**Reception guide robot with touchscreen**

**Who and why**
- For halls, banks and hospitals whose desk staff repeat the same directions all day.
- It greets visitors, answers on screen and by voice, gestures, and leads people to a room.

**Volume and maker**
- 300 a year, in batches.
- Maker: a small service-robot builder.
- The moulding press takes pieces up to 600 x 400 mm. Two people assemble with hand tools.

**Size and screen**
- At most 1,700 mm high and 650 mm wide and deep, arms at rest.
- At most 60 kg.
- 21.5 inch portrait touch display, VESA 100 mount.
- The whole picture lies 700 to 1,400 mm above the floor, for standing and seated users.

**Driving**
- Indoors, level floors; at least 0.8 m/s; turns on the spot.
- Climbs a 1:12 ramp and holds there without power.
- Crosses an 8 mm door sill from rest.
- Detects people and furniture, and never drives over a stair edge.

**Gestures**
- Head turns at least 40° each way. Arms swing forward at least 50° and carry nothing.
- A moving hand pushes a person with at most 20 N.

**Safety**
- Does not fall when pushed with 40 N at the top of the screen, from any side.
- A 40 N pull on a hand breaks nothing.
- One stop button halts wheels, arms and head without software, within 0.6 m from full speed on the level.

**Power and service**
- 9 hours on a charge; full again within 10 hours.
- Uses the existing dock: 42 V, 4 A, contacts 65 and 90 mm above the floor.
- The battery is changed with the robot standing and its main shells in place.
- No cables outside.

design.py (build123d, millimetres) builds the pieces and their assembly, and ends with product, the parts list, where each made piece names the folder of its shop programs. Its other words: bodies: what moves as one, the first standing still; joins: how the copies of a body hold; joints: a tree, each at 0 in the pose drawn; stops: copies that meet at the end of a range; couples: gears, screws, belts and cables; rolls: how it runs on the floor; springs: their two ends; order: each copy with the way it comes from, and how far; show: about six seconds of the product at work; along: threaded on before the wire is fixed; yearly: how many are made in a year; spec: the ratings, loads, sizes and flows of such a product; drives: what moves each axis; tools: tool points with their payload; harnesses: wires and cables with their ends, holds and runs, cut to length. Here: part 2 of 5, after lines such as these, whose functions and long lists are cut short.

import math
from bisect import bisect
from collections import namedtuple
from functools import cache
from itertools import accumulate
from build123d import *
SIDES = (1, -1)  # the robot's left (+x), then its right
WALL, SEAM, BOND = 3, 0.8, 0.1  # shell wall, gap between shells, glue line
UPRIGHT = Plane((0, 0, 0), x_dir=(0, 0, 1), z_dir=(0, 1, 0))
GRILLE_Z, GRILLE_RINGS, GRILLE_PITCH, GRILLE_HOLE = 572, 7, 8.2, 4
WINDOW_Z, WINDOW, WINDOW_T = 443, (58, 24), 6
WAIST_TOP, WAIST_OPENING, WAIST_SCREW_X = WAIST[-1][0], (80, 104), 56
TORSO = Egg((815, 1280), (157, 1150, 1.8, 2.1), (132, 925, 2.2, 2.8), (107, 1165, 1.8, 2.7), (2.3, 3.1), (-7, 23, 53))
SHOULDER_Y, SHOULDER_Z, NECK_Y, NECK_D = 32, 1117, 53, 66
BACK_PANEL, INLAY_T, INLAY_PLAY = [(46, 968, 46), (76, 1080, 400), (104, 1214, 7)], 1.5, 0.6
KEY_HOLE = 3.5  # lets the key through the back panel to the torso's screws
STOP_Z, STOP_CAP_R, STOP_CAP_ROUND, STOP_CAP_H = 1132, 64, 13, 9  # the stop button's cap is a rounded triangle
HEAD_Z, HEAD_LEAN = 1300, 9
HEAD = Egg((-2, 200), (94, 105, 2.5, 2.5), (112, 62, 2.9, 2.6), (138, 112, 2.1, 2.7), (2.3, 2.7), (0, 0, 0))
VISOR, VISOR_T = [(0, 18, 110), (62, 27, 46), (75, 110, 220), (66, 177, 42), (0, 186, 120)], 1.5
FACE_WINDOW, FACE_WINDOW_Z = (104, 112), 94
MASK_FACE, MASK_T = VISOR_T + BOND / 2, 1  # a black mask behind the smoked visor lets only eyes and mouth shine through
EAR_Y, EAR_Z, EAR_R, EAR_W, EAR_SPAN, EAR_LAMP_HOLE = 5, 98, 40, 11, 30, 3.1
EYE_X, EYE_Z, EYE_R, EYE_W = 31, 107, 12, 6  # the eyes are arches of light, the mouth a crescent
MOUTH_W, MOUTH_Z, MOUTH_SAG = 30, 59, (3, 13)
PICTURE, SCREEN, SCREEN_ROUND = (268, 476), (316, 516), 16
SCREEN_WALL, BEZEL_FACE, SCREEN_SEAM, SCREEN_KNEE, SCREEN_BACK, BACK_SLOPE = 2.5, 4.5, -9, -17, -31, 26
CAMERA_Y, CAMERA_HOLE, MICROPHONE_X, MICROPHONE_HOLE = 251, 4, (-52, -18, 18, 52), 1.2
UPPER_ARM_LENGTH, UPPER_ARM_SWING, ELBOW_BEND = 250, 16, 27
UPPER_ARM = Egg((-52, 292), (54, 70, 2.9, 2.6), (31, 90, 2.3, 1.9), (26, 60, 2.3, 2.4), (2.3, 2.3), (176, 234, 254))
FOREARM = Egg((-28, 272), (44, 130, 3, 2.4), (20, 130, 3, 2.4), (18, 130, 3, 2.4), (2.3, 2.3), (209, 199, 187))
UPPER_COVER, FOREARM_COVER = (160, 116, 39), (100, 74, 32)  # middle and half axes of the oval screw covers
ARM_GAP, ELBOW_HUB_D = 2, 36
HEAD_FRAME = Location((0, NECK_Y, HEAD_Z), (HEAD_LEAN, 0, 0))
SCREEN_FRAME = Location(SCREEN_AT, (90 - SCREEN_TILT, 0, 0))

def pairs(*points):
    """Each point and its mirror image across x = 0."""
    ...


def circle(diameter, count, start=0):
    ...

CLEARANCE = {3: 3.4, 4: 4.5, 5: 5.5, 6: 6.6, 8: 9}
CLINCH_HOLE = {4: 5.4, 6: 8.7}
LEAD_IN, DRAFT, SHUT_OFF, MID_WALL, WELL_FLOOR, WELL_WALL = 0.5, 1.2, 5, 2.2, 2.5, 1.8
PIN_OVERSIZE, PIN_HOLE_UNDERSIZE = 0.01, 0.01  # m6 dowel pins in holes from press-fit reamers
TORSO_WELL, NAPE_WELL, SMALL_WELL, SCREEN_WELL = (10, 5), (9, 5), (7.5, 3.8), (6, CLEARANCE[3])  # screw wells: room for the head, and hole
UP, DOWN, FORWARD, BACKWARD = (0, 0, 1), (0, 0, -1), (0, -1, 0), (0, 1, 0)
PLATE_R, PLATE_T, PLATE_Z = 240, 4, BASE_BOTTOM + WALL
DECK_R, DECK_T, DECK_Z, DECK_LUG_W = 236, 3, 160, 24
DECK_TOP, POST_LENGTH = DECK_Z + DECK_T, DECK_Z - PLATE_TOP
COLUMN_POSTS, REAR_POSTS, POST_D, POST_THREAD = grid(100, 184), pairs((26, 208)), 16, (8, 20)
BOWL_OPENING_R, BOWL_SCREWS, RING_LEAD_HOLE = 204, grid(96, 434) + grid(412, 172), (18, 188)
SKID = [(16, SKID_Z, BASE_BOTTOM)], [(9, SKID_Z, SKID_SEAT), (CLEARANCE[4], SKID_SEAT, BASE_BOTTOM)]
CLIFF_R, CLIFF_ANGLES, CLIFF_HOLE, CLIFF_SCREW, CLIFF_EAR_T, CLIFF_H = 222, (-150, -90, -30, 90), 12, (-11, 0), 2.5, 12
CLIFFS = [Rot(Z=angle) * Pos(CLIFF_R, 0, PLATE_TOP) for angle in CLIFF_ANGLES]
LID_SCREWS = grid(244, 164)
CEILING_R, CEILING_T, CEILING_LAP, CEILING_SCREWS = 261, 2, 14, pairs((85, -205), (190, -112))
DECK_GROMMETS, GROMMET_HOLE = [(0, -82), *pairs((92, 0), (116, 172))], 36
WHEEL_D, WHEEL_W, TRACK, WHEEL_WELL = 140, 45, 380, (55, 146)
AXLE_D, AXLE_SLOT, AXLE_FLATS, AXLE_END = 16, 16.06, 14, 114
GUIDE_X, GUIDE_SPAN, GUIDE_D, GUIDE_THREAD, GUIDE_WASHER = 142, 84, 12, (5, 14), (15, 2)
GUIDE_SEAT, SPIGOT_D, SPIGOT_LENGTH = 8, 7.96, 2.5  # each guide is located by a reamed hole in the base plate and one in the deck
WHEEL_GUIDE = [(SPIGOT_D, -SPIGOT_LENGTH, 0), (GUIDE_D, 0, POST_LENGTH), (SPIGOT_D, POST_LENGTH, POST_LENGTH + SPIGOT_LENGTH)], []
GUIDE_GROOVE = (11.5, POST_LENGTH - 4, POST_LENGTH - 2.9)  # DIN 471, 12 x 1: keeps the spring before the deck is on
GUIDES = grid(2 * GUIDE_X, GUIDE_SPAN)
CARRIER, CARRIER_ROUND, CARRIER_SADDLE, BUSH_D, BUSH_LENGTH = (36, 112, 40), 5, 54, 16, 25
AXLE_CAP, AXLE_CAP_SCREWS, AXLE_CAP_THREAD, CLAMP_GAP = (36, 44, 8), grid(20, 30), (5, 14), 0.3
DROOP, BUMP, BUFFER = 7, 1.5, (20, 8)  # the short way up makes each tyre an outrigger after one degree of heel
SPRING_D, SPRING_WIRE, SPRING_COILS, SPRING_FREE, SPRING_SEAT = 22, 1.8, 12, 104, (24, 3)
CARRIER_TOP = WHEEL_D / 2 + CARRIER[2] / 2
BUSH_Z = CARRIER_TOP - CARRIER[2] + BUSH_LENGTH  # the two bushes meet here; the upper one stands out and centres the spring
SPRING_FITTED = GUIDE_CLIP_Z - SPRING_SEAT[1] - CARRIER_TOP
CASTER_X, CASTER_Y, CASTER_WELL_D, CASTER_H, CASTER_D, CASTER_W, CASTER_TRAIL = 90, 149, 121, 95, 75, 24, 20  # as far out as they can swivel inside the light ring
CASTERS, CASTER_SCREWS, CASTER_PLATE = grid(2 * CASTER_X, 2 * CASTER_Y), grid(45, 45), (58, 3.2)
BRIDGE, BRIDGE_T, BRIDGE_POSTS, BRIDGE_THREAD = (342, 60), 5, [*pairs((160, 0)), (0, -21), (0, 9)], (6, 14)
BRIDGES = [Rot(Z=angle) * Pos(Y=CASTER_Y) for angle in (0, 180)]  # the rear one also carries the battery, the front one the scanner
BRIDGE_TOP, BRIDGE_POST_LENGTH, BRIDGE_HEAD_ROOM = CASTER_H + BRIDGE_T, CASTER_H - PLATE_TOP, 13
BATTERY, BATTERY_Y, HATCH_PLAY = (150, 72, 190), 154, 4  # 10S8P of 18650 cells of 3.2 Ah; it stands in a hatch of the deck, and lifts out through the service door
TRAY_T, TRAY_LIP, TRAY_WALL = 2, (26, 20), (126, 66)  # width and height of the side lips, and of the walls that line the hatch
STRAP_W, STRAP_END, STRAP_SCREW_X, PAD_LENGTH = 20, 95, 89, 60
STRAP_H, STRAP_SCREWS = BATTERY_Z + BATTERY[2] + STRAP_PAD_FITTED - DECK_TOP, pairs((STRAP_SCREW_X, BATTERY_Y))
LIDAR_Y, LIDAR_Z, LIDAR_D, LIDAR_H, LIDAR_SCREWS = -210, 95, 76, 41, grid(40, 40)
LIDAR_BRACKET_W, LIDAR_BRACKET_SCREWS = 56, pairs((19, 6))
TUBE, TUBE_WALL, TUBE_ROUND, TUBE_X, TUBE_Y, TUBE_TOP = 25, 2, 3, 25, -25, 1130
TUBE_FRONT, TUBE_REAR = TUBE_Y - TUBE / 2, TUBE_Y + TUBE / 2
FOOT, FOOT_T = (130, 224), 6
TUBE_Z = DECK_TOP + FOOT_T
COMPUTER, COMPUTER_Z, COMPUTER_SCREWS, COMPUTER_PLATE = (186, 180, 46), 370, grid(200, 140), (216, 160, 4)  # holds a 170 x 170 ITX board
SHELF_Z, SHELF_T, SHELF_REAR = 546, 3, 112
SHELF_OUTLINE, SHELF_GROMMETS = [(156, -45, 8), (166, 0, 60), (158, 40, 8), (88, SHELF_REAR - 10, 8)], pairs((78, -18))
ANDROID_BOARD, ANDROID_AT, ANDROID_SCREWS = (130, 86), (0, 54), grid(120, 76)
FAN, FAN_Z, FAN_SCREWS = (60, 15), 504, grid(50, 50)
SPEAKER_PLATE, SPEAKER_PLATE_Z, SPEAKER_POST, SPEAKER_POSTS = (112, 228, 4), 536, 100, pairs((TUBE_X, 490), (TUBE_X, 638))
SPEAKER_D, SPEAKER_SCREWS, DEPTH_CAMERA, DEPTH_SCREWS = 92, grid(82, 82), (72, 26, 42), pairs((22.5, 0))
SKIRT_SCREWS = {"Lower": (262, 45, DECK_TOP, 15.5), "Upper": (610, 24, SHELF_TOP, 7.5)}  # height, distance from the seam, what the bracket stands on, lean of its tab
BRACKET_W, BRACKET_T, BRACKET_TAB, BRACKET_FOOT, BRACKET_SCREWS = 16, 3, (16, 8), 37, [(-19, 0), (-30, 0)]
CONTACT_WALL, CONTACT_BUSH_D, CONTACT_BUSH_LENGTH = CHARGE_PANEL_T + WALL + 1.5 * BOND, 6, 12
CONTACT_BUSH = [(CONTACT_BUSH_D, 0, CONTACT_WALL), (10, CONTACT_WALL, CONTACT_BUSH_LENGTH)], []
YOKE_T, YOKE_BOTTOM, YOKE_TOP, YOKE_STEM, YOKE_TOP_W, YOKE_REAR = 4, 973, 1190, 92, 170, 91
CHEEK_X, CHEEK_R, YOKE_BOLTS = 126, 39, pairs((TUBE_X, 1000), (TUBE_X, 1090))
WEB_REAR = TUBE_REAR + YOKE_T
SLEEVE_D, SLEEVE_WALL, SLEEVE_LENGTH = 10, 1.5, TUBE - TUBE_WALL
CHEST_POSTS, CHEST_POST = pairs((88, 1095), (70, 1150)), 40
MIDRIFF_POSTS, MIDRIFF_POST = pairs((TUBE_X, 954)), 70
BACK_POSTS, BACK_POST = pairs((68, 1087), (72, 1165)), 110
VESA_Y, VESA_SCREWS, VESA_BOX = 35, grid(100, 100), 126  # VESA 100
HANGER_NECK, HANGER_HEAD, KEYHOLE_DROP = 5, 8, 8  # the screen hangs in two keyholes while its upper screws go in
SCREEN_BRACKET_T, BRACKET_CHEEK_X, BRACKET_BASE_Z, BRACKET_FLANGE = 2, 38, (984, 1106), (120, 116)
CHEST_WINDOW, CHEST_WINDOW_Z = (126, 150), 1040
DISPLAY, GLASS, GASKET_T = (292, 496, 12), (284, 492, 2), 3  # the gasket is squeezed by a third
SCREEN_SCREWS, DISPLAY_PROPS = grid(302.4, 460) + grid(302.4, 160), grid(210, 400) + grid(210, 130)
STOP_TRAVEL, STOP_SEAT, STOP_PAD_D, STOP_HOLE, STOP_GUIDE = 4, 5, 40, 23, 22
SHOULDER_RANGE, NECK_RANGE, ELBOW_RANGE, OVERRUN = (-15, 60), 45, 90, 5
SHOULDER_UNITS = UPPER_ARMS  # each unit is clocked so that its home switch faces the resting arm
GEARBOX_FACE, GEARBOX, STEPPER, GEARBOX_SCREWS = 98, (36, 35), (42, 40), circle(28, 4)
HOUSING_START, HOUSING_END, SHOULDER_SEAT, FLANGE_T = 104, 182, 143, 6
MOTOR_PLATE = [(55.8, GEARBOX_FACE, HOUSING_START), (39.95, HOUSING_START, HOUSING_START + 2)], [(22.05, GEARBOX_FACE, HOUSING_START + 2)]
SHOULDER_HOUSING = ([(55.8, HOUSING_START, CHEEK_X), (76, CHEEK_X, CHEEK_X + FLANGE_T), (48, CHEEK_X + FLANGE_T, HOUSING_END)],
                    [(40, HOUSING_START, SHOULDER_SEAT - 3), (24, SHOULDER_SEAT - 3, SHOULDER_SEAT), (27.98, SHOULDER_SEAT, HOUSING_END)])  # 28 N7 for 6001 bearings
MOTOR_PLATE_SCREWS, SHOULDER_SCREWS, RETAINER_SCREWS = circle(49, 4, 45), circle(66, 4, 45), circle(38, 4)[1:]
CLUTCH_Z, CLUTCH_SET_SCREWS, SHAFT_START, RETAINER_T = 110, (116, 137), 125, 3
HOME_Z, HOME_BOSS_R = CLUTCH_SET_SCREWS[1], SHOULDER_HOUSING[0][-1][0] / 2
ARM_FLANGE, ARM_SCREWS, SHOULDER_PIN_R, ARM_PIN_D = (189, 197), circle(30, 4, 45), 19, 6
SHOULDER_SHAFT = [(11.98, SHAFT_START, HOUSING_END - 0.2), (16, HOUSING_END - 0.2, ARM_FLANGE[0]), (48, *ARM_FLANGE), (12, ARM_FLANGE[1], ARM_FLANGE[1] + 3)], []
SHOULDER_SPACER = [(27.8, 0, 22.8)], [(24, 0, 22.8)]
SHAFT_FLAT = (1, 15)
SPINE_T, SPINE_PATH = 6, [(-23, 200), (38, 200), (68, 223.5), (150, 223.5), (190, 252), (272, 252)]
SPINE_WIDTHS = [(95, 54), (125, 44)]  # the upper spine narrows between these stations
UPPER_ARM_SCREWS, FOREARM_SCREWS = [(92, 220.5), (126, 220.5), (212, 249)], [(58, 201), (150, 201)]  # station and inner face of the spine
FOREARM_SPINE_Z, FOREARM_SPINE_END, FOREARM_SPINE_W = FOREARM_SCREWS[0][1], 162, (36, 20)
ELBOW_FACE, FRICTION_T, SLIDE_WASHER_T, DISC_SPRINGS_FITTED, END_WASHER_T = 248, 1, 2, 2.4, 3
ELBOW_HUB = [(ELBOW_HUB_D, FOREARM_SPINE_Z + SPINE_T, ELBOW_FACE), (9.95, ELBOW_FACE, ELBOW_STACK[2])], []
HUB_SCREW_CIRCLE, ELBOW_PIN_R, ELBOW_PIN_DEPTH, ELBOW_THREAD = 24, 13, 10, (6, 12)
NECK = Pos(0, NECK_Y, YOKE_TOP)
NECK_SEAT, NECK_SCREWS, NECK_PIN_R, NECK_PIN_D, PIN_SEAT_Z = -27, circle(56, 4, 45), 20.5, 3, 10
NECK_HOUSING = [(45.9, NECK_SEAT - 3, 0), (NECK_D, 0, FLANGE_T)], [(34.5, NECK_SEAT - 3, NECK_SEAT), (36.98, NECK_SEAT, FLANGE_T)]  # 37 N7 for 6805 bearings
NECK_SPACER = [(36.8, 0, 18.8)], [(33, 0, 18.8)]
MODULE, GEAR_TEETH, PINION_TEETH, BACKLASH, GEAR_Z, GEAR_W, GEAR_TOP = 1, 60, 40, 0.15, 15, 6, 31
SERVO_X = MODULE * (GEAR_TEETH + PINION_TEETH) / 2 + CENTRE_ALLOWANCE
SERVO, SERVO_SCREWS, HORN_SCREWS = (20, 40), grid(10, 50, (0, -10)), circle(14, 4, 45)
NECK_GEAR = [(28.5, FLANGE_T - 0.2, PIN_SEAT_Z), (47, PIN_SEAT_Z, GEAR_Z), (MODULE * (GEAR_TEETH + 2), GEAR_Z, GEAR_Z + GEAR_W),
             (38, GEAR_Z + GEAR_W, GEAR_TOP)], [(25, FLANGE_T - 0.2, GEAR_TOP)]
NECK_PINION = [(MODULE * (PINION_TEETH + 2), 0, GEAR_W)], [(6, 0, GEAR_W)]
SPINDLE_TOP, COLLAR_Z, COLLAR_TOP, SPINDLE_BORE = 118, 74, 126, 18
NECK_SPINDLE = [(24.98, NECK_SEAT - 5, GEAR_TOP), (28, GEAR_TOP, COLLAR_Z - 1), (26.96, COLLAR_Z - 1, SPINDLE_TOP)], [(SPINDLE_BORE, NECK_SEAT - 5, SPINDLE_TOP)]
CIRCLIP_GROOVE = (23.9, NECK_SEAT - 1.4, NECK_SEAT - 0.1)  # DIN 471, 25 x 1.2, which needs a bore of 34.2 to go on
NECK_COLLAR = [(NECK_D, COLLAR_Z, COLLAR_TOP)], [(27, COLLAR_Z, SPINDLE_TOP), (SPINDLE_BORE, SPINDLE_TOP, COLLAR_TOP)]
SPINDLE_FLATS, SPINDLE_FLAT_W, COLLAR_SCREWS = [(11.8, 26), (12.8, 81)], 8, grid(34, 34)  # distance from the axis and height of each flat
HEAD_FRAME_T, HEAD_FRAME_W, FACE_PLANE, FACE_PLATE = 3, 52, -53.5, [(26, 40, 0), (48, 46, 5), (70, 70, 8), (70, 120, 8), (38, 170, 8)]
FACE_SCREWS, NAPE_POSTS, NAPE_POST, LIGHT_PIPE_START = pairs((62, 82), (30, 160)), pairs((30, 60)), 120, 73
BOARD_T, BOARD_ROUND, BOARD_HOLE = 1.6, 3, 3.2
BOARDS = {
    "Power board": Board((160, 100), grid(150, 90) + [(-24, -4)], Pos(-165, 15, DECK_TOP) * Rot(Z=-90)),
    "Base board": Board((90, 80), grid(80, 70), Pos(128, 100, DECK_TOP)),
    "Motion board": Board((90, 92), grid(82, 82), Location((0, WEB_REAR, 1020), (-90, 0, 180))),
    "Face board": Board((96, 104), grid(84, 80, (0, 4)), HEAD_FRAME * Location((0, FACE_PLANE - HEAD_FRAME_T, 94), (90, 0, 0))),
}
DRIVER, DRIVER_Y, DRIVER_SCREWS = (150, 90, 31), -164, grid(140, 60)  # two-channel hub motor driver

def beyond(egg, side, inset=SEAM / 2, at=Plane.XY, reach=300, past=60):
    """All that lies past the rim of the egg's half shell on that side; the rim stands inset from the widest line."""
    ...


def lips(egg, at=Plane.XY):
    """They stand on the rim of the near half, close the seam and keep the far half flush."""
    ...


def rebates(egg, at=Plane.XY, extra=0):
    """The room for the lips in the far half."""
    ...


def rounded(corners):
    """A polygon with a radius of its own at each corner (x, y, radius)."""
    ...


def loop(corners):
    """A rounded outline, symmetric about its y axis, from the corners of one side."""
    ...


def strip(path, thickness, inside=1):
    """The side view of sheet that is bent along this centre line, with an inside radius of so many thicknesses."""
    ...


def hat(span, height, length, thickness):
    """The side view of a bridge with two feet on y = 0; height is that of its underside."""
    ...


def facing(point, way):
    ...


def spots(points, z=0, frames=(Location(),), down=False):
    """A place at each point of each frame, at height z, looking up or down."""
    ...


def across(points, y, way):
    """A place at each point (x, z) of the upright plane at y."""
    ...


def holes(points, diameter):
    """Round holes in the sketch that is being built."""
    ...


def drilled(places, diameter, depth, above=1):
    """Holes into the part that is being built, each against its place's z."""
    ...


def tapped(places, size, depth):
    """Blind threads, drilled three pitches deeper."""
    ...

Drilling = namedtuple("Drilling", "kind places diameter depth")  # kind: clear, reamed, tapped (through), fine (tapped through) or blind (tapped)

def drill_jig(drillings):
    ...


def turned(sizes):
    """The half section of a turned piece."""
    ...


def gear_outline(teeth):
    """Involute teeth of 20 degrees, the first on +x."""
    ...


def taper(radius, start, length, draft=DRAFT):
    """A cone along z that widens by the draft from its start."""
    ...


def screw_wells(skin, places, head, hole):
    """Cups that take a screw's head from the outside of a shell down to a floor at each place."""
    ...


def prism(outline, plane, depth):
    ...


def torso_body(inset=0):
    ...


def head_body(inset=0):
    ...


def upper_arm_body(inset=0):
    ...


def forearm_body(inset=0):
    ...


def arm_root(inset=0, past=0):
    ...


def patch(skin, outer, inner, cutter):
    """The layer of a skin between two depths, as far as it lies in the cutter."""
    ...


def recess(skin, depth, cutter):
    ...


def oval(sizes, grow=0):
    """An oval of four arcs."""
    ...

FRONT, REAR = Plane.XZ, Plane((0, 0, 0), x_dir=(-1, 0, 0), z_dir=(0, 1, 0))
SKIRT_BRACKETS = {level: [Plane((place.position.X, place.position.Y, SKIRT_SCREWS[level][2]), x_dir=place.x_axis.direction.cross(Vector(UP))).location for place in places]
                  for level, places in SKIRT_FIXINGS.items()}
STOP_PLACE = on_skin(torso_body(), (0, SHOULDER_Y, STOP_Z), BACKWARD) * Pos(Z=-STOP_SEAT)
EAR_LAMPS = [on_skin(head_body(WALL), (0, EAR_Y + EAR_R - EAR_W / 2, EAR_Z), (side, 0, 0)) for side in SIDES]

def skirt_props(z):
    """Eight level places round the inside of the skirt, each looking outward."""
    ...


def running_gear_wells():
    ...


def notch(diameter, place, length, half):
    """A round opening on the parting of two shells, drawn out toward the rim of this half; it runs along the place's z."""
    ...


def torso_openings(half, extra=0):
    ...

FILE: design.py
def chest_wells():
    return across(CHEST_POSTS, TUBE_REAR - CHEST_POST, FORWARD) + across(MIDRIFF_POSTS, TUBE_FRONT - MIDRIFF_POST, FORWARD)


def back_wells():
    return across(BACK_POSTS, WEB_REAR + BACK_POST, BACKWARD)


def make_torso_front():
    with BuildPart() as shell:
        add(torso_body())
        add(torso_body(WALL), mode=Mode.SUBTRACT)
        add(beyond(TORSO, -1, at=UPRIGHT), mode=Mode.SUBTRACT)
        add(torso_openings(-1), mode=Mode.SUBTRACT)
        add(lips(TORSO, UPRIGHT))
        with BuildSketch(FRONT):
            with Locations((0, CHEST_WINDOW_Z)):
                RectangleRounded(*CHEST_WINDOW, 6)
        extrude(amount=150, mode=Mode.SUBTRACT)
        screw_wells(torso_body, chest_wells(), *TORSO_WELL)
    return shell.part


def back_panel_cutter(play=0):
    return prism(loop([(x + play, z + way * play, r) for (x, z, r), way in zip(BACK_PANEL, (-1, 0, 1))]), REAR.offset(NECK_Y), 120)


def stop_pad(grow=0):
    """The flat-bottomed dimple in which the stop button is clamped."""
    return STOP_PLACE * taper(STOP_PAD_D / 2 + 0.6 * grow, -grow, 12, draft=30)


def make_torso_rear():
    with BuildPart() as shell:
        add(torso_body())
        add(torso_body(WALL), mode=Mode.SUBTRACT)
        add(beyond(TORSO, 1, at=UPRIGHT), mode=Mode.SUBTRACT)
        add(torso_openings(1), mode=Mode.SUBTRACT)
        add(rebates(TORSO, UPRIGHT), mode=Mode.SUBTRACT)
        add(patch(torso_body, MID_WALL, WALL + INLAY_T - 0.3, back_panel_cutter(INLAY_PLAY + 1.2)))  # keeps the wall even behind the back panel
        add(recess(torso_body, INLAY_T + BOND, back_panel_cutter(INLAY_PLAY)), mode=Mode.SUBTRACT)
        screw_wells(torso_body, back_wells(), *TORSO_WELL)
        add(stop_pad(WELL_FLOOR) & torso_body(MID_WALL))
        add(stop_pad(), mode=Mode.SUBTRACT)
        drilled([facing((STOP_PLACE * Pos(Z=-WELL_FLOOR / 2)).position, BACKWARD)], STOP_HOLE, 5, above=5)
    return shell.part


def make_back_panel():
    with BuildPart() as panel:
        add(patch(torso_body, 0, INLAY_T, back_panel_cutter()))
        drilled([facing(STOP_PLACE.position, BACKWARD)], STOP_PAD_D, 10, above=20)
        drilled(back_wells(), KEY_HOLE, 0, above=80)
    return panel.part


def stop_cap_body(inset=0):
    with BuildPart() as cap:
        for z, less in ((-inset, inset), (STOP_CAP_H - inset, inset + 1)):
            with BuildSketch(Plane.XY.offset(z)):
                add(rounded([(x, y, STOP_CAP_ROUND - less) for x, y in circle(2 * (STOP_CAP_R - 2 * less), 3, 90)]))
        loft()
        fillet(cap.faces().sort_by(Axis.Z)[-1].edges(), 3.5 - inset)
    return cap.part


def make_stop_cap():
    with BuildPart() as cap:
        add(stop_cap_body())
        add(stop_cap_body(2), mode=Mode.SUBTRACT)
        with BuildPart():  # two ribs to each corner, for a blow off centre
            with BuildSketch(Plane.XY.offset(STOP_CAP_H - 1.5)):
                with Locations(*spots(pairs((4.5, STOP_CAP_R / 2 + 6)), 0, [Rot(Z=angle) for angle in (0, 120, 240)])):
                    Rectangle(1.4, STOP_CAP_R)
            extrude(amount=2 - STOP_CAP_H, taper=0.6)
            add(stop_cap_body(1.5), mode=Mode.INTERSECT)
        add(taper(10, 0, STOP_CAP_H - 1.5))  # socket for the button's plunger
        add(taper(8.1, 0, STOP_CAP_H - 2, draft=-0.6), mode=Mode.SUBTRACT)
    return cap.part


def neck_opening(half, extra=0):
    return notch(NECK_D + 2 * (ARM_GAP + 1 + extra), ((0, 0, HEAD.ends[0] - 3), UP), 22, half)


def face_wells():
    return across(FACE_SCREWS, FACE_PLANE - HEAD_FRAME_T, FORWARD)


def nape_wells():
    return across(NAPE_POSTS, FACE_PLANE + NAPE_POST, BACKWARD)


def visor_cutter():
    return prism(loop(VISOR), FRONT, 150)


def visor_seat(play):
    """The visor's outline with this play at its rear, and draft toward the front."""
    with BuildPart() as seat:
        with BuildSketch(FRONT.offset(45)):
            add(loop(VISOR))
            offset(amount=play)
        extrude(amount=75, taper=-0.8)
    return seat.part


def make_head_front():
    with BuildPart() as shell:
        add(head_body())
        add(head_body(WALL), mode=Mode.SUBTRACT)
        add(beyond(HEAD, -1, at=UPRIGHT), mode=Mode.SUBTRACT)
        add(neck_opening(-1), mode=Mode.SUBTRACT)
        add(lips(HEAD, UPRIGHT))
        add(patch(head_body, WALL - 0.5, WALL + 1.2, visor_seat(1.4)))  # keeps the wall even behind the visor
        with BuildSketch(FRONT):
            with Locations((0, FACE_WINDOW_Z)):
                RectangleRounded(*FACE_WINDOW, 16)
        extrude(amount=150, mode=Mode.SUBTRACT)
        screw_wells(head_body, face_wells(), *SMALL_WELL)
        add(recess(head_body, MASK_FACE + MASK_T + BOND, visor_seat(0.2)), mode=Mode.SUBTRACT)
        with Locations(Location((0, -3, HEAD.ends[1] - WALL), (SHUT_OFF, 0, 0))):  # draft under the crown
            Box(14, 12, 2, align=(Align.CENTER, Align.CENTER, Align.MAX), mode=Mode.SUBTRACT)
    return shell.part


def head_rear_moulding():
    with BuildPart() as shell:
        add(head_body())
        add(head_body(WALL), mode=Mode.SUBTRACT)
        add(beyond(HEAD, 1, at=UPRIGHT), mode=Mode.SUBTRACT)
        add(neck_opening(1), mode=Mode.SUBTRACT)
        add(rebates(HEAD, UPRIGHT), mode=Mode.SUBTRACT)
        screw_wells(head_body, nape_wells(), *NAPE_WELL)
    return shell.part


def make_head_rear():
    with BuildPart() as shell:
        add(head_rear_moulding())
        drilled(EAR_LAMPS, EAR_LAMP_HOLE, 1, above=2 * WALL)
    return shell.part


def eye_outline(side, play=0):
    with BuildSketch() as eye:
        with Locations((side * EYE_X, EYE_Z)):
            SlotArc(Edge.make_circle(EYE_R, start_angle=0, end_angle=180), EYE_W + 2 * play)
    return eye.sketch


def mouth_outline(play=0):
    with BuildSketch() as mouth:
        with BuildLine():
            for sag in MOUTH_SAG:
                ThreePointArc((-MOUTH_W / 2, MOUTH_Z), (0, MOUTH_Z - sag), (MOUTH_W / 2, MOUTH_Z))
        make_face()
        fillet(mouth.vertices(), 1.5)
        if play:
            offset(amount=play)
    return mouth.sketch


def make_visor():
    return patch(head_body, 0, VISOR_T, visor_cutter())


def face_outlines():
    return eye_outline(1, BOND), eye_outline(-1, BOND), mouth_outline(BOND)


def make_face_mask():
    with BuildPart() as mask:
        add(patch(head_body, MASK_FACE, MASK_FACE + MASK_T, visor_cutter()))
        add([prism(outline, FRONT, 150) for outline in face_outlines()], mode=Mode.SUBTRACT)
    return mask.part


def light_pipe(outline):
    """Leads the light of the face board's LEDs through the mask; its end is bonded to the inside of the visor."""
    with BuildPart() as pipe:
        add(prism(outline, FRONT.offset(LIGHT_PIPE_START), 60))
        add(head_body(MASK_FACE), mode=Mode.INTERSECT)
    return pipe.part


def make_left_eye_light_pipe():
    return light_pipe(eye_outline(1))


def make_right_eye_light_pipe():
    return light_pipe(eye_outline(-1))


def make_mouth_light_pipe():
    return light_pipe(mouth_outline())


def ear_lens(side):
    tip = EAR_Y + math.sqrt(EAR_R**2 - EAR_SPAN**2)
    with BuildPart() as crescent:
        with BuildSketch(Plane.YZ):
            with BuildLine():
                outer = ThreePointArc((tip, EAR_Z - EAR_SPAN), (EAR_Y + EAR_R, EAR_Z), (tip, EAR_Z + EAR_SPAN))
                inner = ThreePointArc((tip - 2, EAR_Z - EAR_SPAN), (EAR_Y + EAR_R - EAR_W, EAR_Z), (tip - 2, EAR_Z + EAR_SPAN))
                Line(outer @ 0, inner @ 0)
                Line(outer @ 1, inner @ 1)
            make_face()
        extrude(amount=120, dir=(side, 0, 0))
    return patch(head_body, -2.4, -BOND, crescent.part) - EAR_LAMPS[side < 0] * Solid.make_cylinder(1.8, 4.4)


def make_left_ear_lens():
    return ear_lens(1)


def make_right_ear_lens():
    return ear_lens(-1)


def screen_body(levels, inset=0):
    """The screen's housing through levels of (z, how far inside the outline)."""
    with BuildPart() as housing:
        for z, less in levels:
            with BuildSketch(Plane.XY.offset(z)):
                RectangleRounded(SCREEN[0] - 2 * (less + inset), SCREEN[1] - 2 * (less + inset), SCREEN_ROUND - inset - min(less, 4))
        loft(ruled=True)
    return housing.part


def bezel_body(inset=0):
    with BuildPart() as bezel:
        add(screen_body([(SCREEN_SEAM - inset, 0), (BEZEL_FACE - inset, 0.3)], inset))
        fillet(bezel.faces().sort_by(Axis.Z)[-1].edges(), 3.2 - inset)
    return bezel.part


def screen_back_body(inset=0):
    return screen_body([(SCREEN_BACK + inset, BACK_SLOPE - 0.75 * inset), (SCREEN_KNEE + 0.6 * inset, 0.3), (SCREEN_SEAM + inset, 0)], inset)


def make_screen_bezel():
    boss = BEZEL_FACE - SCREEN_WALL - SCREEN_SEAM
    with BuildPart() as bezel:
        add(bezel_body())
        add(bezel_body(SCREEN_WALL), mode=Mode.SUBTRACT)
        add([place * taper(2.8, 0, boss + 0.5) for place in spots(SCREEN_SCREWS, SCREEN_SEAM)])
        add([place * taper(1.2, 0, boss, draft=-0.6) for place in spots(SCREEN_SCREWS, SCREEN_SEAM)], mode=Mode.SUBTRACT)
        with BuildSketch():
            Rectangle(*PICTURE)
            with Locations((0, CAMERA_Y)):
                Circle(CAMERA_HOLE / 2)
            with Locations(*[(x, CAMERA_Y) for x in MICROPHONE_X]):
                Circle(MICROPHONE_HOLE / 2)
        extrude(amount=BEZEL_FACE + 1, mode=Mode.SUBTRACT)
    return bezel.part


def screen_wells():
    return spots(SCREEN_SCREWS, SCREEN_SEAM, down=True)


def make_screen_back():
    prop = -GLASS[2] - DISPLAY[2]
    with BuildPart() as back:
        add(screen_back_body())
        add(screen_back_body(SCREEN_WALL), mode=Mode.SUBTRACT)
        screw_wells(screen_back_body, screen_wells(), *SCREEN_WELL)
        for place in spots(DISPLAY_PROPS, prop, down=True):  # tubes that press the display onto its gasket
            add(place * taper(5, 0, prop - SCREEN_BACK - 1))
            add(place * taper(3.7, 0, prop - SCREEN_BACK - SCREEN_WALL, draft=-0.6), mode=Mode.SUBTRACT)
        with BuildSketch(Plane.XY.offset(SCREEN_BACK - 1)):
            with Locations((0, VESA_Y)):
                RectangleRounded(VESA_BOX + 2, VESA_BOX + 2, 4)
        extrude(amount=SCREEN_WALL + 2, mode=Mode.SUBTRACT)
    return back.part


def make_screen_gasket():
    with BuildPart() as gasket:
        with BuildSketch():
            RectangleRounded(*GLASS[:2], 2)
            RectangleRounded(PICTURE[0] + 3, PICTURE[1] + 3, 1, mode=Mode.SUBTRACT)
        extrude(amount=GASKET_T)
    return gasket.part


# ---------------------------------------------------------------- shells of the arms


def arm_wells(screws):
    return [Pos(x, 0, z + SPINE_T) for x, z in screws]


def arm_bosses(skin, screws):
    """Cored bosses for thread-forming screws, from the inner shell up to the spine."""
    for x, z in screws:
        place = Location((x, 0, z), (180, 0, 0))
        add(place * taper(3.6, 0, 40, draft=0.6) & skin(MID_WALL))
        depth = z - min(point.Z for point, _ in skin(WALL).find_intersection_points(Axis((x, 0, z), DOWN)))
        add(place * taper(1.4, 0, depth - 0.5, draft=-0.3), mode=Mode.SUBTRACT)


def arm_outer(egg, skin, cover, screws):
    with BuildPart() as shell:
        add(skin())
        add(skin(WALL), mode=Mode.SUBTRACT)
        add(beyond(egg, 1), mode=Mode.SUBTRACT)
        add(rebates(egg), mode=Mode.SUBTRACT)
        add(recess(skin, INLAY_T + BOND, prism(oval(cover, INLAY_PLAY), Plane.XY, 300)), mode=Mode.SUBTRACT)
        screw_wells(skin, arm_wells(screws), *SMALL_WELL)
    return shell.part


def arm_cover(egg, skin, cover):
    with BuildPart() as inlay:
        add(patch(skin, 0, INLAY_T, prism(oval(cover), Plane.XY, 300)))
        add(beyond(egg, 1), mode=Mode.SUBTRACT)
    return inlay.part


def make_upper_arm_inner():
    with BuildPart() as shell:
        add([upper_arm_body(), arm_root()])
        add(beyond(UPPER_ARM, -1), mode=Mode.SUBTRACT)
        add(upper_arm_body(WALL), mode=Mode.SUBTRACT)
        add(arm_root(WALL, past=1), mode=Mode.SUBTRACT)
        add(lips(UPPER_ARM))
        arm_bosses(upper_arm_body, UPPER_ARM_SCREWS)
        drilled([Pos(UPPER_ARM_LENGTH, 0, ELBOW_FACE + 2)], ELBOW_HUB_D + 1.5, 30)
    return shell.part


def make_upper_arm_outer():
    return arm_outer(UPPER_ARM, upper_arm_body, UPPER_COVER, UPPER_ARM_SCREWS)


def make_upper_arm_cover():
    return arm_cover(UPPER_ARM, upper_arm_body, UPPER_COVER)


def make_forearm_inner():
    with BuildPart() as shell:
        add(forearm_body())
        add(forearm_body(WALL), mode=Mode.SUBTRACT)
        add(beyond(FOREARM, -1), mode=Mode.SUBTRACT)
        add(lips(FOREARM))
        arm_bosses(forearm_body, FOREARM_SCREWS)
    return shell.part


def make_forearm_outer():
    with BuildPart() as shell:
        add(arm_outer(FOREARM, forearm_body, FOREARM_COVER, FOREARM_SCREWS))
        drilled([Pos(Z=ELBOW_FACE)], ELBOW_HUB_D + 1, ELBOW_FACE - FOREARM_SPINE_Z)
    return shell.part


def make_forearm_cover():
    return arm_cover(FOREARM, forearm_body, FOREARM_COVER)


# ---------------------------------------------------------------- chassis


def make_base_plate():
    with BuildPart() as plate:
        with BuildSketch():
            Circle(PLATE_R)
            add(running_gear_wells(), mode=Mode.SUBTRACT)
            for end, width in ((GUIDE_X - AXLE_CAP[0] / 2, AXLE_CAP[1]), (AXLE_END, AXLE_D)):  # each wheel drops out with its cap and axle
                with Locations(*pairs(((end + TRACK / 2) / 2, 0))):
                    RectangleRounded(TRACK / 2 - end + HATCH_PLAY, width + HATCH_PLAY, 4, mode=Mode.SUBTRACT)
            holes(COLUMN_POSTS + REAR_POSTS, CLEARANCE[8])
            holes(GUIDES, GUIDE_SEAT)
            holes(flat(spots(BRIDGE_POSTS, 0, BRIDGES)), CLEARANCE[6])
            holes(BOWL_SCREWS + LID_SCREWS, 4)
            holes(flat(CLIFFS), CLIFF_HOLE)
            holes(flat(spots([CLIFF_SCREW], 0, CLIFFS)), 3)
            holes([RING_LEAD_HOLE], 14)
        extrude(amount=PLATE_T)
    return plate.part


def board_holes(name):
    return spots(BOARDS[name].holes, 0, [BOARDS[name].place])


def flat(places):
    return [(place.position.X, place.position.Y) for place in places]


def make_deck():
    with BuildPart() as deck:
        with BuildSketch():
            Circle(DECK_R)
            for place in skirt_props(DECK_TOP):  # lugs that take a kick on the skirt's hem
                with Locations(place * Location((0, -DECK_TOP, -DECK_LUG_W - 1), (-90, 0, 0))):
                    RectangleRounded(DECK_LUG_W, 2 * DECK_LUG_W, 5)
            with Locations((0, BATTERY_Y)):
                RectangleRounded(BATTERY[0] + 2 * HATCH_PLAY, BATTERY[1] + 2 * HATCH_PLAY, 4, mode=Mode.SUBTRACT)
            holes(STRAP_SCREWS, 4)
            holes(COLUMN_POSTS + REAR_POSTS, CLEARANCE[8])
            holes(GUIDES, GUIDE_SEAT)
            holes(DECK_GROMMETS, GROMMET_HOLE)
            holes(flat(board_holes("Power board") + board_holes("Base board")), 3)
            holes(flat(spots(BRACKET_SCREWS, 0, SKIRT_BRACKETS["Lower"]) + spots(DRIVER_SCREWS, 0, [Pos(Y=DRIVER_Y)])) + CEILING_SCREWS, 3)
        extrude(amount=DECK_T)
    return deck.part


def post(sizes, thread, depth):
    """Turned, and tapped at both ends."""
    with BuildPart() as rod:
        revolve(turned(sizes), Axis.Z)
        tapped([Pos(Z=sizes[0][-1][2]), Pos(Z=sizes[0][0][1]) * Rot(X=180)], thread, depth)
    return rod.part


def circlip_groove(diameter, start, end):
    add(Solid.make_cylinder(diameter, end - start, Plane.XY.offset(start)) - Solid.make_cylinder(diameter / 2, end - start, Plane.XY.offset(start)), mode=Mode.SUBTRACT)


def make_deck_post():
    return post(([(POST_D, 0, POST_LENGTH)], []), *POST_THREAD)


def make_bridge_post():
    return post(([(POST_D, 0, BRIDGE_POST_LENGTH)], []), *BRIDGE_THREAD)


def make_skid():
    with BuildPart() as skid:
        revolve(turned(SKID), Axis.Z)
    return skid.part


def make_contact_bush():
    """Passes the wall, so that strip and lead are each clamped metal to metal."""
    with BuildPart() as bush:
        revolve(turned(CONTACT_BUSH), Axis.Z)
        drilled([Pos(Z=CONTACT_BUSH_LENGTH)], 3, CONTACT_BUSH_LENGTH)
    return bush.part


def make_wheel_guide():
    with BuildPart() as guide:
        add(post(WHEEL_GUIDE, *GUIDE_THREAD))
        circlip_groove(*GUIDE_GROOVE)
    return guide.part

def make_wheel_carrier():
    """Centred on the axle. It is fitted with its slot downward, so that it stands on the axle's upper flat."""
    with BuildPart() as carrier:
        with BuildSketch():
            RectangleRounded(*CARRIER[:2], CARRIER_ROUND)
            holes([(0, side * GUIDE_SPAN / 2) for side in SIDES], BUSH_D)
        extrude(amount=CARRIER[2] / 2, both=True)
        chamfer(carrier.edges().filter_by(GeomType.CIRCLE).group_by(SortBy.RADIUS)[-1], LEAD_IN)
        for width, floor in ((CARRIER_SADDLE, AXLE_FLATS / 2 - CLAMP_GAP), (AXLE_SLOT, -AXLE_FLATS / 2)):
            with BuildSketch(Plane.XY.offset(floor)):
                Rectangle(CARRIER[0] + 2, width)
            extrude(amount=CARRIER[2], mode=Mode.SUBTRACT)
        tapped(spots(AXLE_CAP_SCREWS, AXLE_FLATS / 2 - CLAMP_GAP), *AXLE_CAP_THREAD)
    return carrier.part


def make_axle_cap():
    with BuildPart() as cap:
        with BuildSketch():
            RectangleRounded(*AXLE_CAP[:2], CARRIER_ROUND)
            holes(AXLE_CAP_SCREWS, CLEARANCE[5])
        extrude(amount=AXLE_CAP[2])
    return cap.part


def make_wheel_spring():
    with BuildPart() as spring:
        with BuildSketch():
            Circle(SPRING_D / 2)
            Circle(SPRING_D / 2 - SPRING_WIRE, mode=Mode.SUBTRACT)
        extrude(amount=SPRING_FITTED)
    return spring.part


BUMP_STOP = BUSH_Z + BUSH_LENGTH + BUMP - CARRIER_TOP
SPRING_GUIDE = [(17, BUMP_STOP, SPRING_FITTED), (SPRING_SEAT[0], SPRING_FITTED, SPRING_FITTED + SPRING_SEAT[1])], [(GUIDE_D + 0.2, BUMP_STOP, SPRING_FITTED + SPRING_SEAT[1])]


def make_spring_guide():
    """Seats the spring under its circlip, keeps it straight, and ends the wheel's way up."""
    with BuildPart() as guide:
        revolve(turned(SPRING_GUIDE), Axis.Z)
    return guide.part


def make_caster_bridge():
    with BuildPart() as bridge:
        with BuildSketch():
            RectangleRounded(*BRIDGE, 25)
            holes([(0, -LIDAR_Y - CASTER_Y)], LIDAR_D + 4)
            holes(BRIDGE_POSTS, CLEARANCE[6])
            holes(flat(spots(CASTER_SCREWS, 0, spots(pairs((CASTER_X, 0))))), 5)
            holes(LIDAR_BRACKET_SCREWS, 4)
        extrude(amount=BRIDGE_T)
    return bridge.part


def make_battery_tray():
    with BuildPart() as tray:
        for plane, span, (width, height) in zip((Plane.XZ, Plane.YZ), BATTERY, (TRAY_LIP, TRAY_WALL)):
            side = (span + TRAY_T + 1) / 2
            extrude(plane * strip([(-side, height), (-side, TRAY_T / 2), (side, TRAY_T / 2), (side, height)], TRAY_T), width / 2, both=True)
        drilled(spots(BRIDGE_POSTS[2:], TRAY_T, [Pos(Y=CASTER_Y - BATTERY_Y)]), CLEARANCE[6], TRAY_T)
    return tray.part


def make_battery_strap():
    with BuildPart() as strap:
        extrude(Plane.XZ * hat(BATTERY[0] + TRAY_T + 1, STRAP_H, 2 * STRAP_END, TRAY_T), STRAP_W / 2, both=True)
        drilled(spots(pairs((STRAP_SCREW_X, 0)), TRAY_T), CLEARANCE[4], TRAY_T)
    return strap.part


def make_lidar_bracket():
    """Screwed under the front bridge, astride its middle post."""
    reach = -LIDAR_Y - CASTER_Y
    with BuildPart() as bracket:
        with BuildSketch():
            add(loop([(LIDAR_BRACKET_W / 2, -4, 4), (LIDAR_BRACKET_W / 2, reach + LIDAR_BRACKET_W / 2, 4)]))
            SlotCenterToCenter(2 * BRIDGE_POSTS[-1][1], POST_D + 2, rotation=90, mode=Mode.SUBTRACT)
            holes([(x, y + reach) for x, y in LIDAR_SCREWS], CLEARANCE[3])
            holes(LIDAR_BRACKET_SCREWS, CLEARANCE[4])
        extrude(amount=DECK_T)
    return bracket.part


def bracket_tab(level):
    """The middle of the tab's outer face, in the bracket's own frame; its edges touch the curved skirt."""
    z, _, foot, lean = SKIRT_SCREWS[level]
    return Location((0, 0, z - foot), (0, 90 - lean, 0)) * Pos(Z=-0.25)


def skirt_bracket(level):
    knee, tip = ((bracket_tab(level) * Pos(x, 0, -BRACKET_T / 2)).position for x in (BRACKET_TAB[0], -BRACKET_TAB[1]))
    with BuildPart() as bracket:
        extrude(Plane.XZ * strip([(-BRACKET_FOOT, BRACKET_T / 2), (knee.X, BRACKET_T / 2), (knee.X, knee.Z), (tip.X, tip.Z)], BRACKET_T), BRACKET_W / 2, both=True)
        drilled(spots(BRACKET_SCREWS, BRACKET_T), 3.6, BRACKET_T)
        drilled([bracket_tab(level)], CLINCH_HOLE[4], BRACKET_T + 1)
    return bracket.part


def make_lower_skirt_bracket():
    return skirt_bracket("Lower")


def make_upper_skirt_bracket():
    return skirt_bracket("Upper")


# ---------------------------------------------------------------- column


def make_column_foot():
    with BuildPart() as foot:
        with BuildSketch():
            RectangleRounded(*FOOT, 12)
            holes(COLUMN_POSTS, CLEARANCE[8])
            holes(DECK_GROMMETS[:1], GROMMET_HOLE + 8)
        extrude(amount=FOOT_T)
    return foot.part


def tube_drillings():
    """From behind. Sleeves and the heads of the standoffs' screws pass the rear wall, so that only the front wall is clamped."""
    posts = SPEAKER_POSTS + MIDRIFF_POSTS
    sets = (posts, 5, TUBE), (posts, 9, TUBE_WALL + 1), (YOKE_BOLTS, 7, TUBE), (YOKE_BOLTS, SLEEVE_D + 0.5, TUBE_WALL + 1)
    return [(facing((0, TUBE / 2, z - TUBE_Z), BACKWARD), *sizes) for points, *sizes in sets for _, z in points[::2]]


def make_column_tube():
    with BuildPart() as tube:
        with BuildSketch():
            RectangleRounded(TUBE, TUBE, TUBE_ROUND)
            RectangleRounded(TUBE - 2 * TUBE_WALL, TUBE - 2 * TUBE_WALL, TUBE_ROUND - TUBE_WALL, mode=Mode.SUBTRACT)
        extrude(amount=TUBE_TOP - TUBE_Z)
        for place, diameter, depth in tube_drillings():
            drilled([place], diameter, depth)
    return tube.part


def make_bolt_sleeve():
    with BuildPart() as sleeve:
        with BuildSketch():
            Circle(SLEEVE_D / 2)
            holes([(0, 0)], SLEEVE_D - 2 * SLEEVE_WALL)
        extrude(amount=SLEEVE_LENGTH)
    return sleeve.part


def make_computer_plate():
    with BuildPart() as plate:
        with BuildSketch():
            RectangleRounded(*COMPUTER_PLATE[:2], 6)
            with Locations(*pairs((70, 0))):
                RectangleRounded(40, 110, 10, mode=Mode.SUBTRACT)
            holes(COMPUTER_SCREWS, 4)
        extrude(amount=COMPUTER_PLATE[2])
    return plate.part


def make_shelf():
    """Carries the ARM computer and the upper skirt brackets; its rear flange hangs down for the fan."""
    fan = Location((0, SHELF_REAR, FAN_Z - SHELF_Z), (-90, 0, 0))
    with BuildPart() as shelf:
        path = [(SHELF_REAR - 20, SHELF_T / 2), (SHELF_REAR - SHELF_T / 2, SHELF_T / 2), (SHELF_REAR - SHELF_T / 2, FAN_Z - SHELF_Z - 33)]
        extrude(Plane.YZ * strip(path, SHELF_T), 33, both=True)
        with BuildSketch():
            add(loop(SHELF_OUTLINE))
            with Locations((0, TUBE_Y)):
                RectangleRounded(2 * TUBE_X + TUBE + 0.3, TUBE + 0.3, TUBE_ROUND, mode=Mode.SUBTRACT)
            holes(SHELF_GROMMETS, GROMMET_HOLE)
            holes(flat(spots(ANDROID_SCREWS, 0, [Pos(*ANDROID_AT)]) + spots(BRACKET_SCREWS, 0, SKIRT_BRACKETS["Upper"])), 3)
        extrude(amount=SHELF_T)
        drilled([fan], FAN[0] - 6, SHELF_T)
        drilled(spots(FAN_SCREWS, 0, [fan]), 3, SHELF_T)
    return shelf.part


def make_waist_ear():
    root = TUBE_X + TUBE / 2 - WAIST_SCREW_X
    with BuildPart() as ear:
        with BuildSketch():
            add(rounded([(root, -9, 0), (8, -9, 6), (8, 9, 6), (root, 9, 0)]))
            holes([(0, 0)], 4)
        extrude(amount=PLATE_T)
    return ear.part


def make_speaker_plate():
    with BuildPart() as plate:
        with BuildSketch():
            RectangleRounded(*SPEAKER_PLATE[:2], 14)
            holes([(x, z - SPEAKER_PLATE_Z) for x, z in SPEAKER_POSTS], CLEARANCE[4])
            holes([(0, GRILLE_Z - SPEAKER_PLATE_Z)], SPEAKER_D + 1)
            holes([(x, y + GRILLE_Z - SPEAKER_PLATE_Z) for x, y in SPEAKER_SCREWS], 4)
            holes([(x, WINDOW_Z - SPEAKER_PLATE_Z) for x, _ in DEPTH_SCREWS], CLEARANCE[3])
        extrude(amount=SPEAKER_PLATE[2])
    return plate.part


def make_yoke():
    web, cheek, top = TUBE_REAR + YOKE_T / 2, CHEEK_X - YOKE_T / 2, YOKE_TOP - YOKE_T / 2
    with BuildPart() as yoke:
        reach = SHOULDER_Y + CHEEK_R + 1
        extrude(Pos(Z=SHOULDER_Z) * strip([(-cheek, reach), (-cheek, web), (cheek, web), (cheek, reach)], YOKE_T), CHEEK_R, both=True)
        fillet(yoke.edges().filter_by(Axis.X).group_by(Axis.Y)[-1], CHEEK_R - 2)
        extrude(Plane.YZ * strip([(web, SHOULDER_Z), (web, top), (YOKE_REAR, top)], YOKE_T), YOKE_TOP_W / 2, both=True)
        fillet(yoke.edges().filter_by(Axis.Z).group_by(Axis.Y)[-1], 12)
        extrude(REAR.offset(TUBE_REAR) * loop([(YOKE_STEM / 2, YOKE_BOTTOM, 4), (YOKE_STEM / 2, SHOULDER_Z, 0)]), YOKE_T, dir=BACKWARD)
        drilled(across(YOKE_BOLTS, WEB_REAR, BACKWARD), CLEARANCE[6], YOKE_T)
        drilled(across(CHEST_POSTS + BACK_POSTS, WEB_REAR, BACKWARD), 4, YOKE_T)
        drilled(board_holes("Motion board"), 3, YOKE_T)
        drilled(spots([(0, 0)], CHEEK_X, SHOULDER_UNITS), SHOULDER_HOUSING[0][0][0] + 0.3, YOKE_T)
        drilled(spots(SHOULDER_SCREWS, CHEEK_X, SHOULDER_UNITS), 4, YOKE_T)
        drilled([NECK], NECK_HOUSING[0][0][0] + 0.2, YOKE_T)
        drilled(spots(NECK_SCREWS, 0, [NECK]), 4, YOKE_T)
        drilled(spots(SERVO_SCREWS, 0, [NECK * Pos(X=SERVO_X)]), 3, YOKE_T)
        with Locations(NECK * Pos(SERVO_X, -SERVO[1] / 4)):
            Box(SERVO[0] + 0.4, SERVO[1] + 0.4, 3 * YOKE_T, mode=Mode.SUBTRACT)
    return yoke.part


def screen_bracket(side):
    """A Z section from one tube to one side of the display; its flange leans with the screen."""
    t, cheek = SCREEN_BRACKET_T, side * (BRACKET_CHEEK_X - SCREEN_BRACKET_T / 2)
    low, high = BRACKET_BASE_Z
    back = SCREEN_FRAME * Pos(0, VESA_Y, SCREEN_BACK)
    ends = [(back * Pos(0, way * BRACKET_FLANGE[1] / 2, -3 * t)).position for way in SIDES]
    with BuildPart() as bracket:
        extrude(Pos(Z=low) * strip([(side * (TUBE_X - TUBE / 2), TUBE_FRONT - t / 2), (cheek, TUBE_FRONT - t / 2), (cheek, TUBE_FRONT - 3 * t)], t), high - low, dir=UP)
        extrude(back * (Plane.XZ * strip([(cheek, -3 * t), (cheek, -t / 2), (side * BRACKET_FLANGE[0] / 2, -t / 2)], t)), BRACKET_FLANGE[1] / 2, both=True)
        with BuildSketch(Plane.YZ.offset(cheek)):
            Polygon((TUBE_FRONT - 3 * t, low), (TUBE_FRONT - 3 * t, high), *[(end.Y, end.Z) for end in ends], align=None)
        extrude(amount=t / 2, both=True)
        drilled(across(YOKE_BOLTS, TUBE_FRONT, BACKWARD), CLINCH_HOLE[6], t)
        drilled(spots(VESA_SCREWS[:2], 0, [back]), 4.8, t + 1)
        with BuildSketch(Plane(back * Pos(*VESA_SCREWS[2 + (side < 0)]))):
            with Locations((0, KEYHOLE_DROP / 2)):
                SlotOverall(KEYHOLE_DROP + HANGER_NECK, HANGER_NECK + 0.6, rotation=90)
            with Locations((0, KEYHOLE_DROP)):
                Circle(HANGER_HEAD / 2 + 0.3)
        extrude(amount=-t, mode=Mode.SUBTRACT)
    return bracket.part


def make_left_screen_bracket():
    return screen_bracket(1)


def make_right_screen_bracket():
    return screen_bracket(-1)


# ---------------------------------------------------------------- shoulders and elbows


def radial(z, radius, angle=0):
    return Rot(Z=angle) * facing((radius, 0, z), (1, 0, 0))


def shoulder_housing_drillings():
    return [Drilling("clear", spots(SHOULDER_SCREWS, CHEEK_X + FLANGE_T), CLEARANCE[4], FLANGE_T + 2),
            Drilling("blind", spots(MOTOR_PLATE_SCREWS, HOUSING_START, down=True) + spots(RETAINER_SCREWS, HOUSING_END), 3, 8),
            Drilling("fine", [radial(HOME_Z, HOME_BOSS_R)], 5, 6)]  # M5 x 0.5 for the home switch, and the way in for the clutch's set screw


def make_shoulder_housing():
    with BuildPart() as housing:
        revolve(turned(SHOULDER_HOUSING), Axis.Z)
        drill_jig(shoulder_housing_drillings())
    return housing.part


def motor_plate_drillings():
    return [Drilling("clear", spots(GEARBOX_SCREWS + MOTOR_PLATE_SCREWS, GEARBOX_FACE, down=True), CLEARANCE[3], 10)]


def make_motor_plate():
    with BuildPart() as plate:
        revolve(turned(MOTOR_PLATE), Axis.Z)
        drill_jig(motor_plate_drillings())
    return plate.part


def make_shoulder_spacer():
    with BuildPart() as spacer:
        revolve(turned(SHOULDER_SPACER), Axis.Z)
    return spacer.part


def stop_slot(radius, middle, travel, pin):
    """The arc slot in which a stop pin has that travel."""
    half = travel / 2 - math.degrees(0.3 / radius)
    with BuildSketch() as slot:
        SlotArc(Edge.make_circle(radius, start_angle=middle - half, end_angle=middle + half), pin + 0.6)
    return slot.sketch


def make_shoulder_retainer():
    """Turned over for the right shoulder."""
    with BuildPart() as retainer:
        with BuildSketch():
            Circle(26)
            holes([(0, 0)], 24)
            holes(RETAINER_SCREWS, CLEARANCE[3])
            add(stop_slot(SHOULDER_PIN_R, UPPER_ARM_SWING - sum(SHOULDER_RANGE) / 2, SHOULDER_RANGE[1] - SHOULDER_RANGE[0] + 2 * OVERRUN, ARM_PIN_D), mode=Mode.SUBTRACT)
        extrude(amount=RETAINER_T)
    return retainer.part


def shoulder_shaft_drillings():
    return [Drilling("tapped", spots(ARM_SCREWS, ARM_FLANGE[1]), 4, 10), Drilling("reamed", [Pos(SHOULDER_PIN_R, 0, ARM_FLANGE[1])], ARM_PIN_D - PIN_HOLE_UNDERSIZE, 10)]


def make_shoulder_shaft():
    depth, length = SHAFT_FLAT
    with BuildPart() as shaft:
        revolve(turned(SHOULDER_SHAFT), Axis.Z)
        with Locations((6, 0, SHAFT_START)):
            Box(2 * depth, 12, 2 * length, mode=Mode.SUBTRACT)
        drill_jig(shoulder_shaft_drillings())
    return shaft.part


def make_upper_arm_spine():
    start, end = SPINE_PATH[0][0], SPINE_PATH[-1][0]
    (wide_end, wide), (narrow_start, narrow) = SPINE_WIDTHS
    edge = [(start, wide / 2, 22), (wide_end, wide / 2, 30), (narrow_start, narrow / 2, 30), (end, narrow / 2, 21)]
    with BuildPart() as spine:
        extrude(Plane.XZ * strip(SPINE_PATH, SPINE_T, inside=1.5), wide, both=True)
        with BuildSketch():
            add(rounded([(x, -y, r) for x, y, r in edge] + edge[::-1]))
            holes([(0, 0)], 12.3)
            holes(ARM_SCREWS + [(x, 0) for x, _ in UPPER_ARM_SCREWS], CLEARANCE[4])
            holes([(UPPER_ARM_LENGTH, 0)], 10)
            with Locations((UPPER_ARM_LENGTH, 0)):
                add(stop_slot(ELBOW_PIN_R, 0, ELBOW_RANGE, ARM_PIN_D), mode=Mode.SUBTRACT)
        extrude(amount=300, mode=Mode.INTERSECT)
    return spine.part


def make_forearm_spine():
    hub, tip = (width / 2 for width in FOREARM_SPINE_W)
    with BuildPart() as spine:
        with BuildSketch():
            add(rounded([(-hub, -hub, 16), (FOREARM_SPINE_END, -tip, 8), (FOREARM_SPINE_END, tip, 8), (-hub, hub, 16)]))
            holes(circle(HUB_SCREW_CIRCLE, 4, 45), CLEARANCE[3])
            holes([(x, 0) for x, _ in FOREARM_SCREWS], CLEARANCE[4])
        extrude(amount=SPINE_T)
    return spine.part


def elbow_hub_drillings():
    return [Drilling("blind", spots(circle(HUB_SCREW_CIRCLE, 4), ELBOW_HUB[0][0][1], down=True), 3, 8),
            Drilling("reamed", [Pos(ELBOW_PIN_R, 0, ELBOW_FACE)], ARM_PIN_D - PIN_HOLE_UNDERSIZE, ELBOW_PIN_DEPTH + 1)]


def make_elbow_hub():
    with BuildPart() as hub:
        revolve(turned(ELBOW_HUB), Axis.Z)
        tapped([Pos(Z=ELBOW_HUB[0][-1][2])], *ELBOW_THREAD)
        drill_jig(elbow_hub_drillings())
    return hub.part


def make_friction_washer():
    with BuildPart() as washer:
        with BuildSketch():
            Circle(ELBOW_HUB_D / 2 - LEAD_IN)
            holes([(0, 0)], 10.3)
            holes([(ELBOW_PIN_R, 0)], ARM_PIN_D + 0.3)
        extrude(amount=FRICTION_T)
    return washer.part


# ---------------------------------------------------------------- neck and head frame


def neck_housing_drillings():
    return [Drilling("clear", spots(NECK_SCREWS, FLANGE_T), CLEARANCE[4], FLANGE_T + 2)]


def make_neck_housing():
    with BuildPart() as housing:
        revolve(turned(NECK_HOUSING), Axis.Z)
        drill_jig(neck_housing_drillings())
    return housing.part


def make_neck_spacer():
    with BuildPart() as spacer:
        revolve(turned(NECK_SPACER), Axis.Z)
    return spacer.part


def make_neck_retainer():
    with BuildPart() as retainer:
        with BuildSketch():
            Circle(NECK_D / 2 + 1)
            holes([(0, 0)], 32)
            holes(NECK_SCREWS, CLEARANCE[4])
            add(stop_slot(NECK_PIN_R, 180, 2 * (NECK_RANGE + OVERRUN), NECK_PIN_D), mode=Mode.SUBTRACT)
        extrude(amount=RETAINER_T)
    return retainer.part


def make_neck_spindle():
    with BuildPart() as spindle:
        revolve(turned(NECK_SPINDLE), Axis.Z)
        circlip_groove(*CIRCLIP_GROOVE)
        with Locations(*[(0, distance + 2, z) for distance, z in SPINDLE_FLATS]):
            Box(20, 4, SPINDLE_FLAT_W, mode=Mode.SUBTRACT)
    return spindle.part


def neck_gear_drillings():
    return [Drilling("tapped", [radial(SPINDLE_FLATS[0][1], 19, 90)], 5, 9),
            Drilling("reamed", [Location((-NECK_PIN_R, 0, PIN_SEAT_Z), (180, 0, 0))], NECK_PIN_D - PIN_HOLE_UNDERSIZE, 9.5)]


def make_neck_gear():
    with BuildPart() as gear:
        revolve(turned(NECK_GEAR), Axis.Z)
        extrude(gear_outline(GEAR_TEETH), GEAR_TOP + 1, dir=UP, mode=Mode.INTERSECT)
        drill_jig(neck_gear_drillings())
    return gear.part


def neck_pinion_drillings():
    return [Drilling("clear", spots(HORN_SCREWS, GEAR_W), CLEARANCE[3], GEAR_W + 2)]


def make_neck_pinion():
    with BuildPart() as pinion:
        revolve(turned(NECK_PINION), Axis.Z)
        extrude(gear_outline(PINION_TEETH), GEAR_W, dir=UP, mode=Mode.INTERSECT)
        drill_jig(neck_pinion_drillings())
    return pinion.part


def neck_collar_drillings():
    return [Drilling("blind", spots(COLLAR_SCREWS, COLLAR_TOP), 4, 10), Drilling("tapped", [radial(SPINDLE_FLATS[1][1], NECK_D / 2, 90)], 5, 22)]


def make_neck_collar():
    with BuildPart() as collar:
        revolve(turned(NECK_COLLAR), Axis.Z)
        drill_jig(neck_collar_drillings())
    return collar.part


def make_head_frame():
    """Built in the head's leaning frame: a foot on the collar and an upright for the face."""
    collar = HEAD_FRAME.inverse() * NECK * Pos(Z=COLLAR_TOP + HEAD_FRAME_T)
    heel, upright = (collar * Pos(0, 25, -HEAD_FRAME_T / 2)).position, FACE_PLANE - HEAD_FRAME_T / 2
    knee = heel.Z + (heel.Y - upright) * math.tan(math.radians(HEAD_LEAN))
    with BuildPart() as frame:
        extrude(Plane.YZ * strip([(heel.Y, heel.Z), (upright, knee), (upright, FACE_PLATE[0][1])], HEAD_FRAME_T), HEAD_FRAME_W / 2, both=True)
        with BuildSketch(FRONT.offset(-FACE_PLANE)):
            add(loop(FACE_PLATE))
            holes(FACE_SCREWS, 3)
            holes(NAPE_POSTS, CLEARANCE[4])
            with Locations((0, 110)):
                RectangleRounded(66, 60, 8, mode=Mode.SUBTRACT)  # the face board's plugs pass here
        extrude(amount=HEAD_FRAME_T)
        drilled([HEAD_FRAME.inverse() * place for place in board_holes("Face board")], 3, HEAD_FRAME_T + 1)
        drilled(spots(COLLAR_SCREWS, 0, [collar]), CLEARANCE[4], HEAD_FRAME_T + 1)
        drilled([collar], SPINDLE_BORE + 4, HEAD_FRAME_T + 1)
    return frame.part


# ---------------------------------------------------------------- circuit boards


def bare_board(name):
    with BuildPart() as board:
        with BuildSketch():
            RectangleRounded(*BOARDS[name].size, BOARD_ROUND)
            holes(BOARDS[name].holes, BOARD_HOLE)
        extrude(amount=BOARD_T)
    return board.part


def make_power_board():
    return bare_board("Power board")


def make_base_board():
    return bare_board("Base board")


def make_motion_board():
    return bare_board("Motion board")


def make_face_board():
    return bare_board("Face board")


# ---------------------------------------------------------------- standard parts

BUTTON_HEADS = {3: (5.7, 1.65, 2), 4: (7.6, 2.2, 2.5), 5: (9.5, 2.75, 3), 6: (10.5, 3.3, 4), 8: (14, 4.4, 5)}
CAP_HEADS = {3: (5.5, 3, 2.5), 4: (7, 4, 3), 5: (8.5, 5, 4), 6: (10, 6, 5), 8: (13, 8, 6)}
NUTS = {3: (5.5, 2.4), 5: (8, 2.5), 8: (13, 4)}
CLINCH_BODIES = {4: (7.9, 2), 6: (11, 4)}
BEARINGS = {"6001": (12, 17.1, 28, 8), "6805": (25, 28.8, 37, 7)}
STUD, STANDOFF_THREAD = 6, 9


def round_part(*steps, bore=0):
    """Cylinders (diameter, from, to) on the z axis."""
    with BuildPart() as part:
        for diameter, start, end in steps:
            with Locations((0, 0, (start + end) / 2)):
                Cylinder(diameter / 2, end - start)
        if bore:
            drilled([Location()], bore, -min(step[1] for step in steps), above=max(step[2] for step in steps))
    return part.part


def hexagon(flats, start, end):
    with BuildPart() as bar:
        with BuildSketch(Plane.XY.offset(start)):
            RegularPolygon(flats / 2, 6, major_radius=False)
        extrude(amount=end - start)
    return bar.part
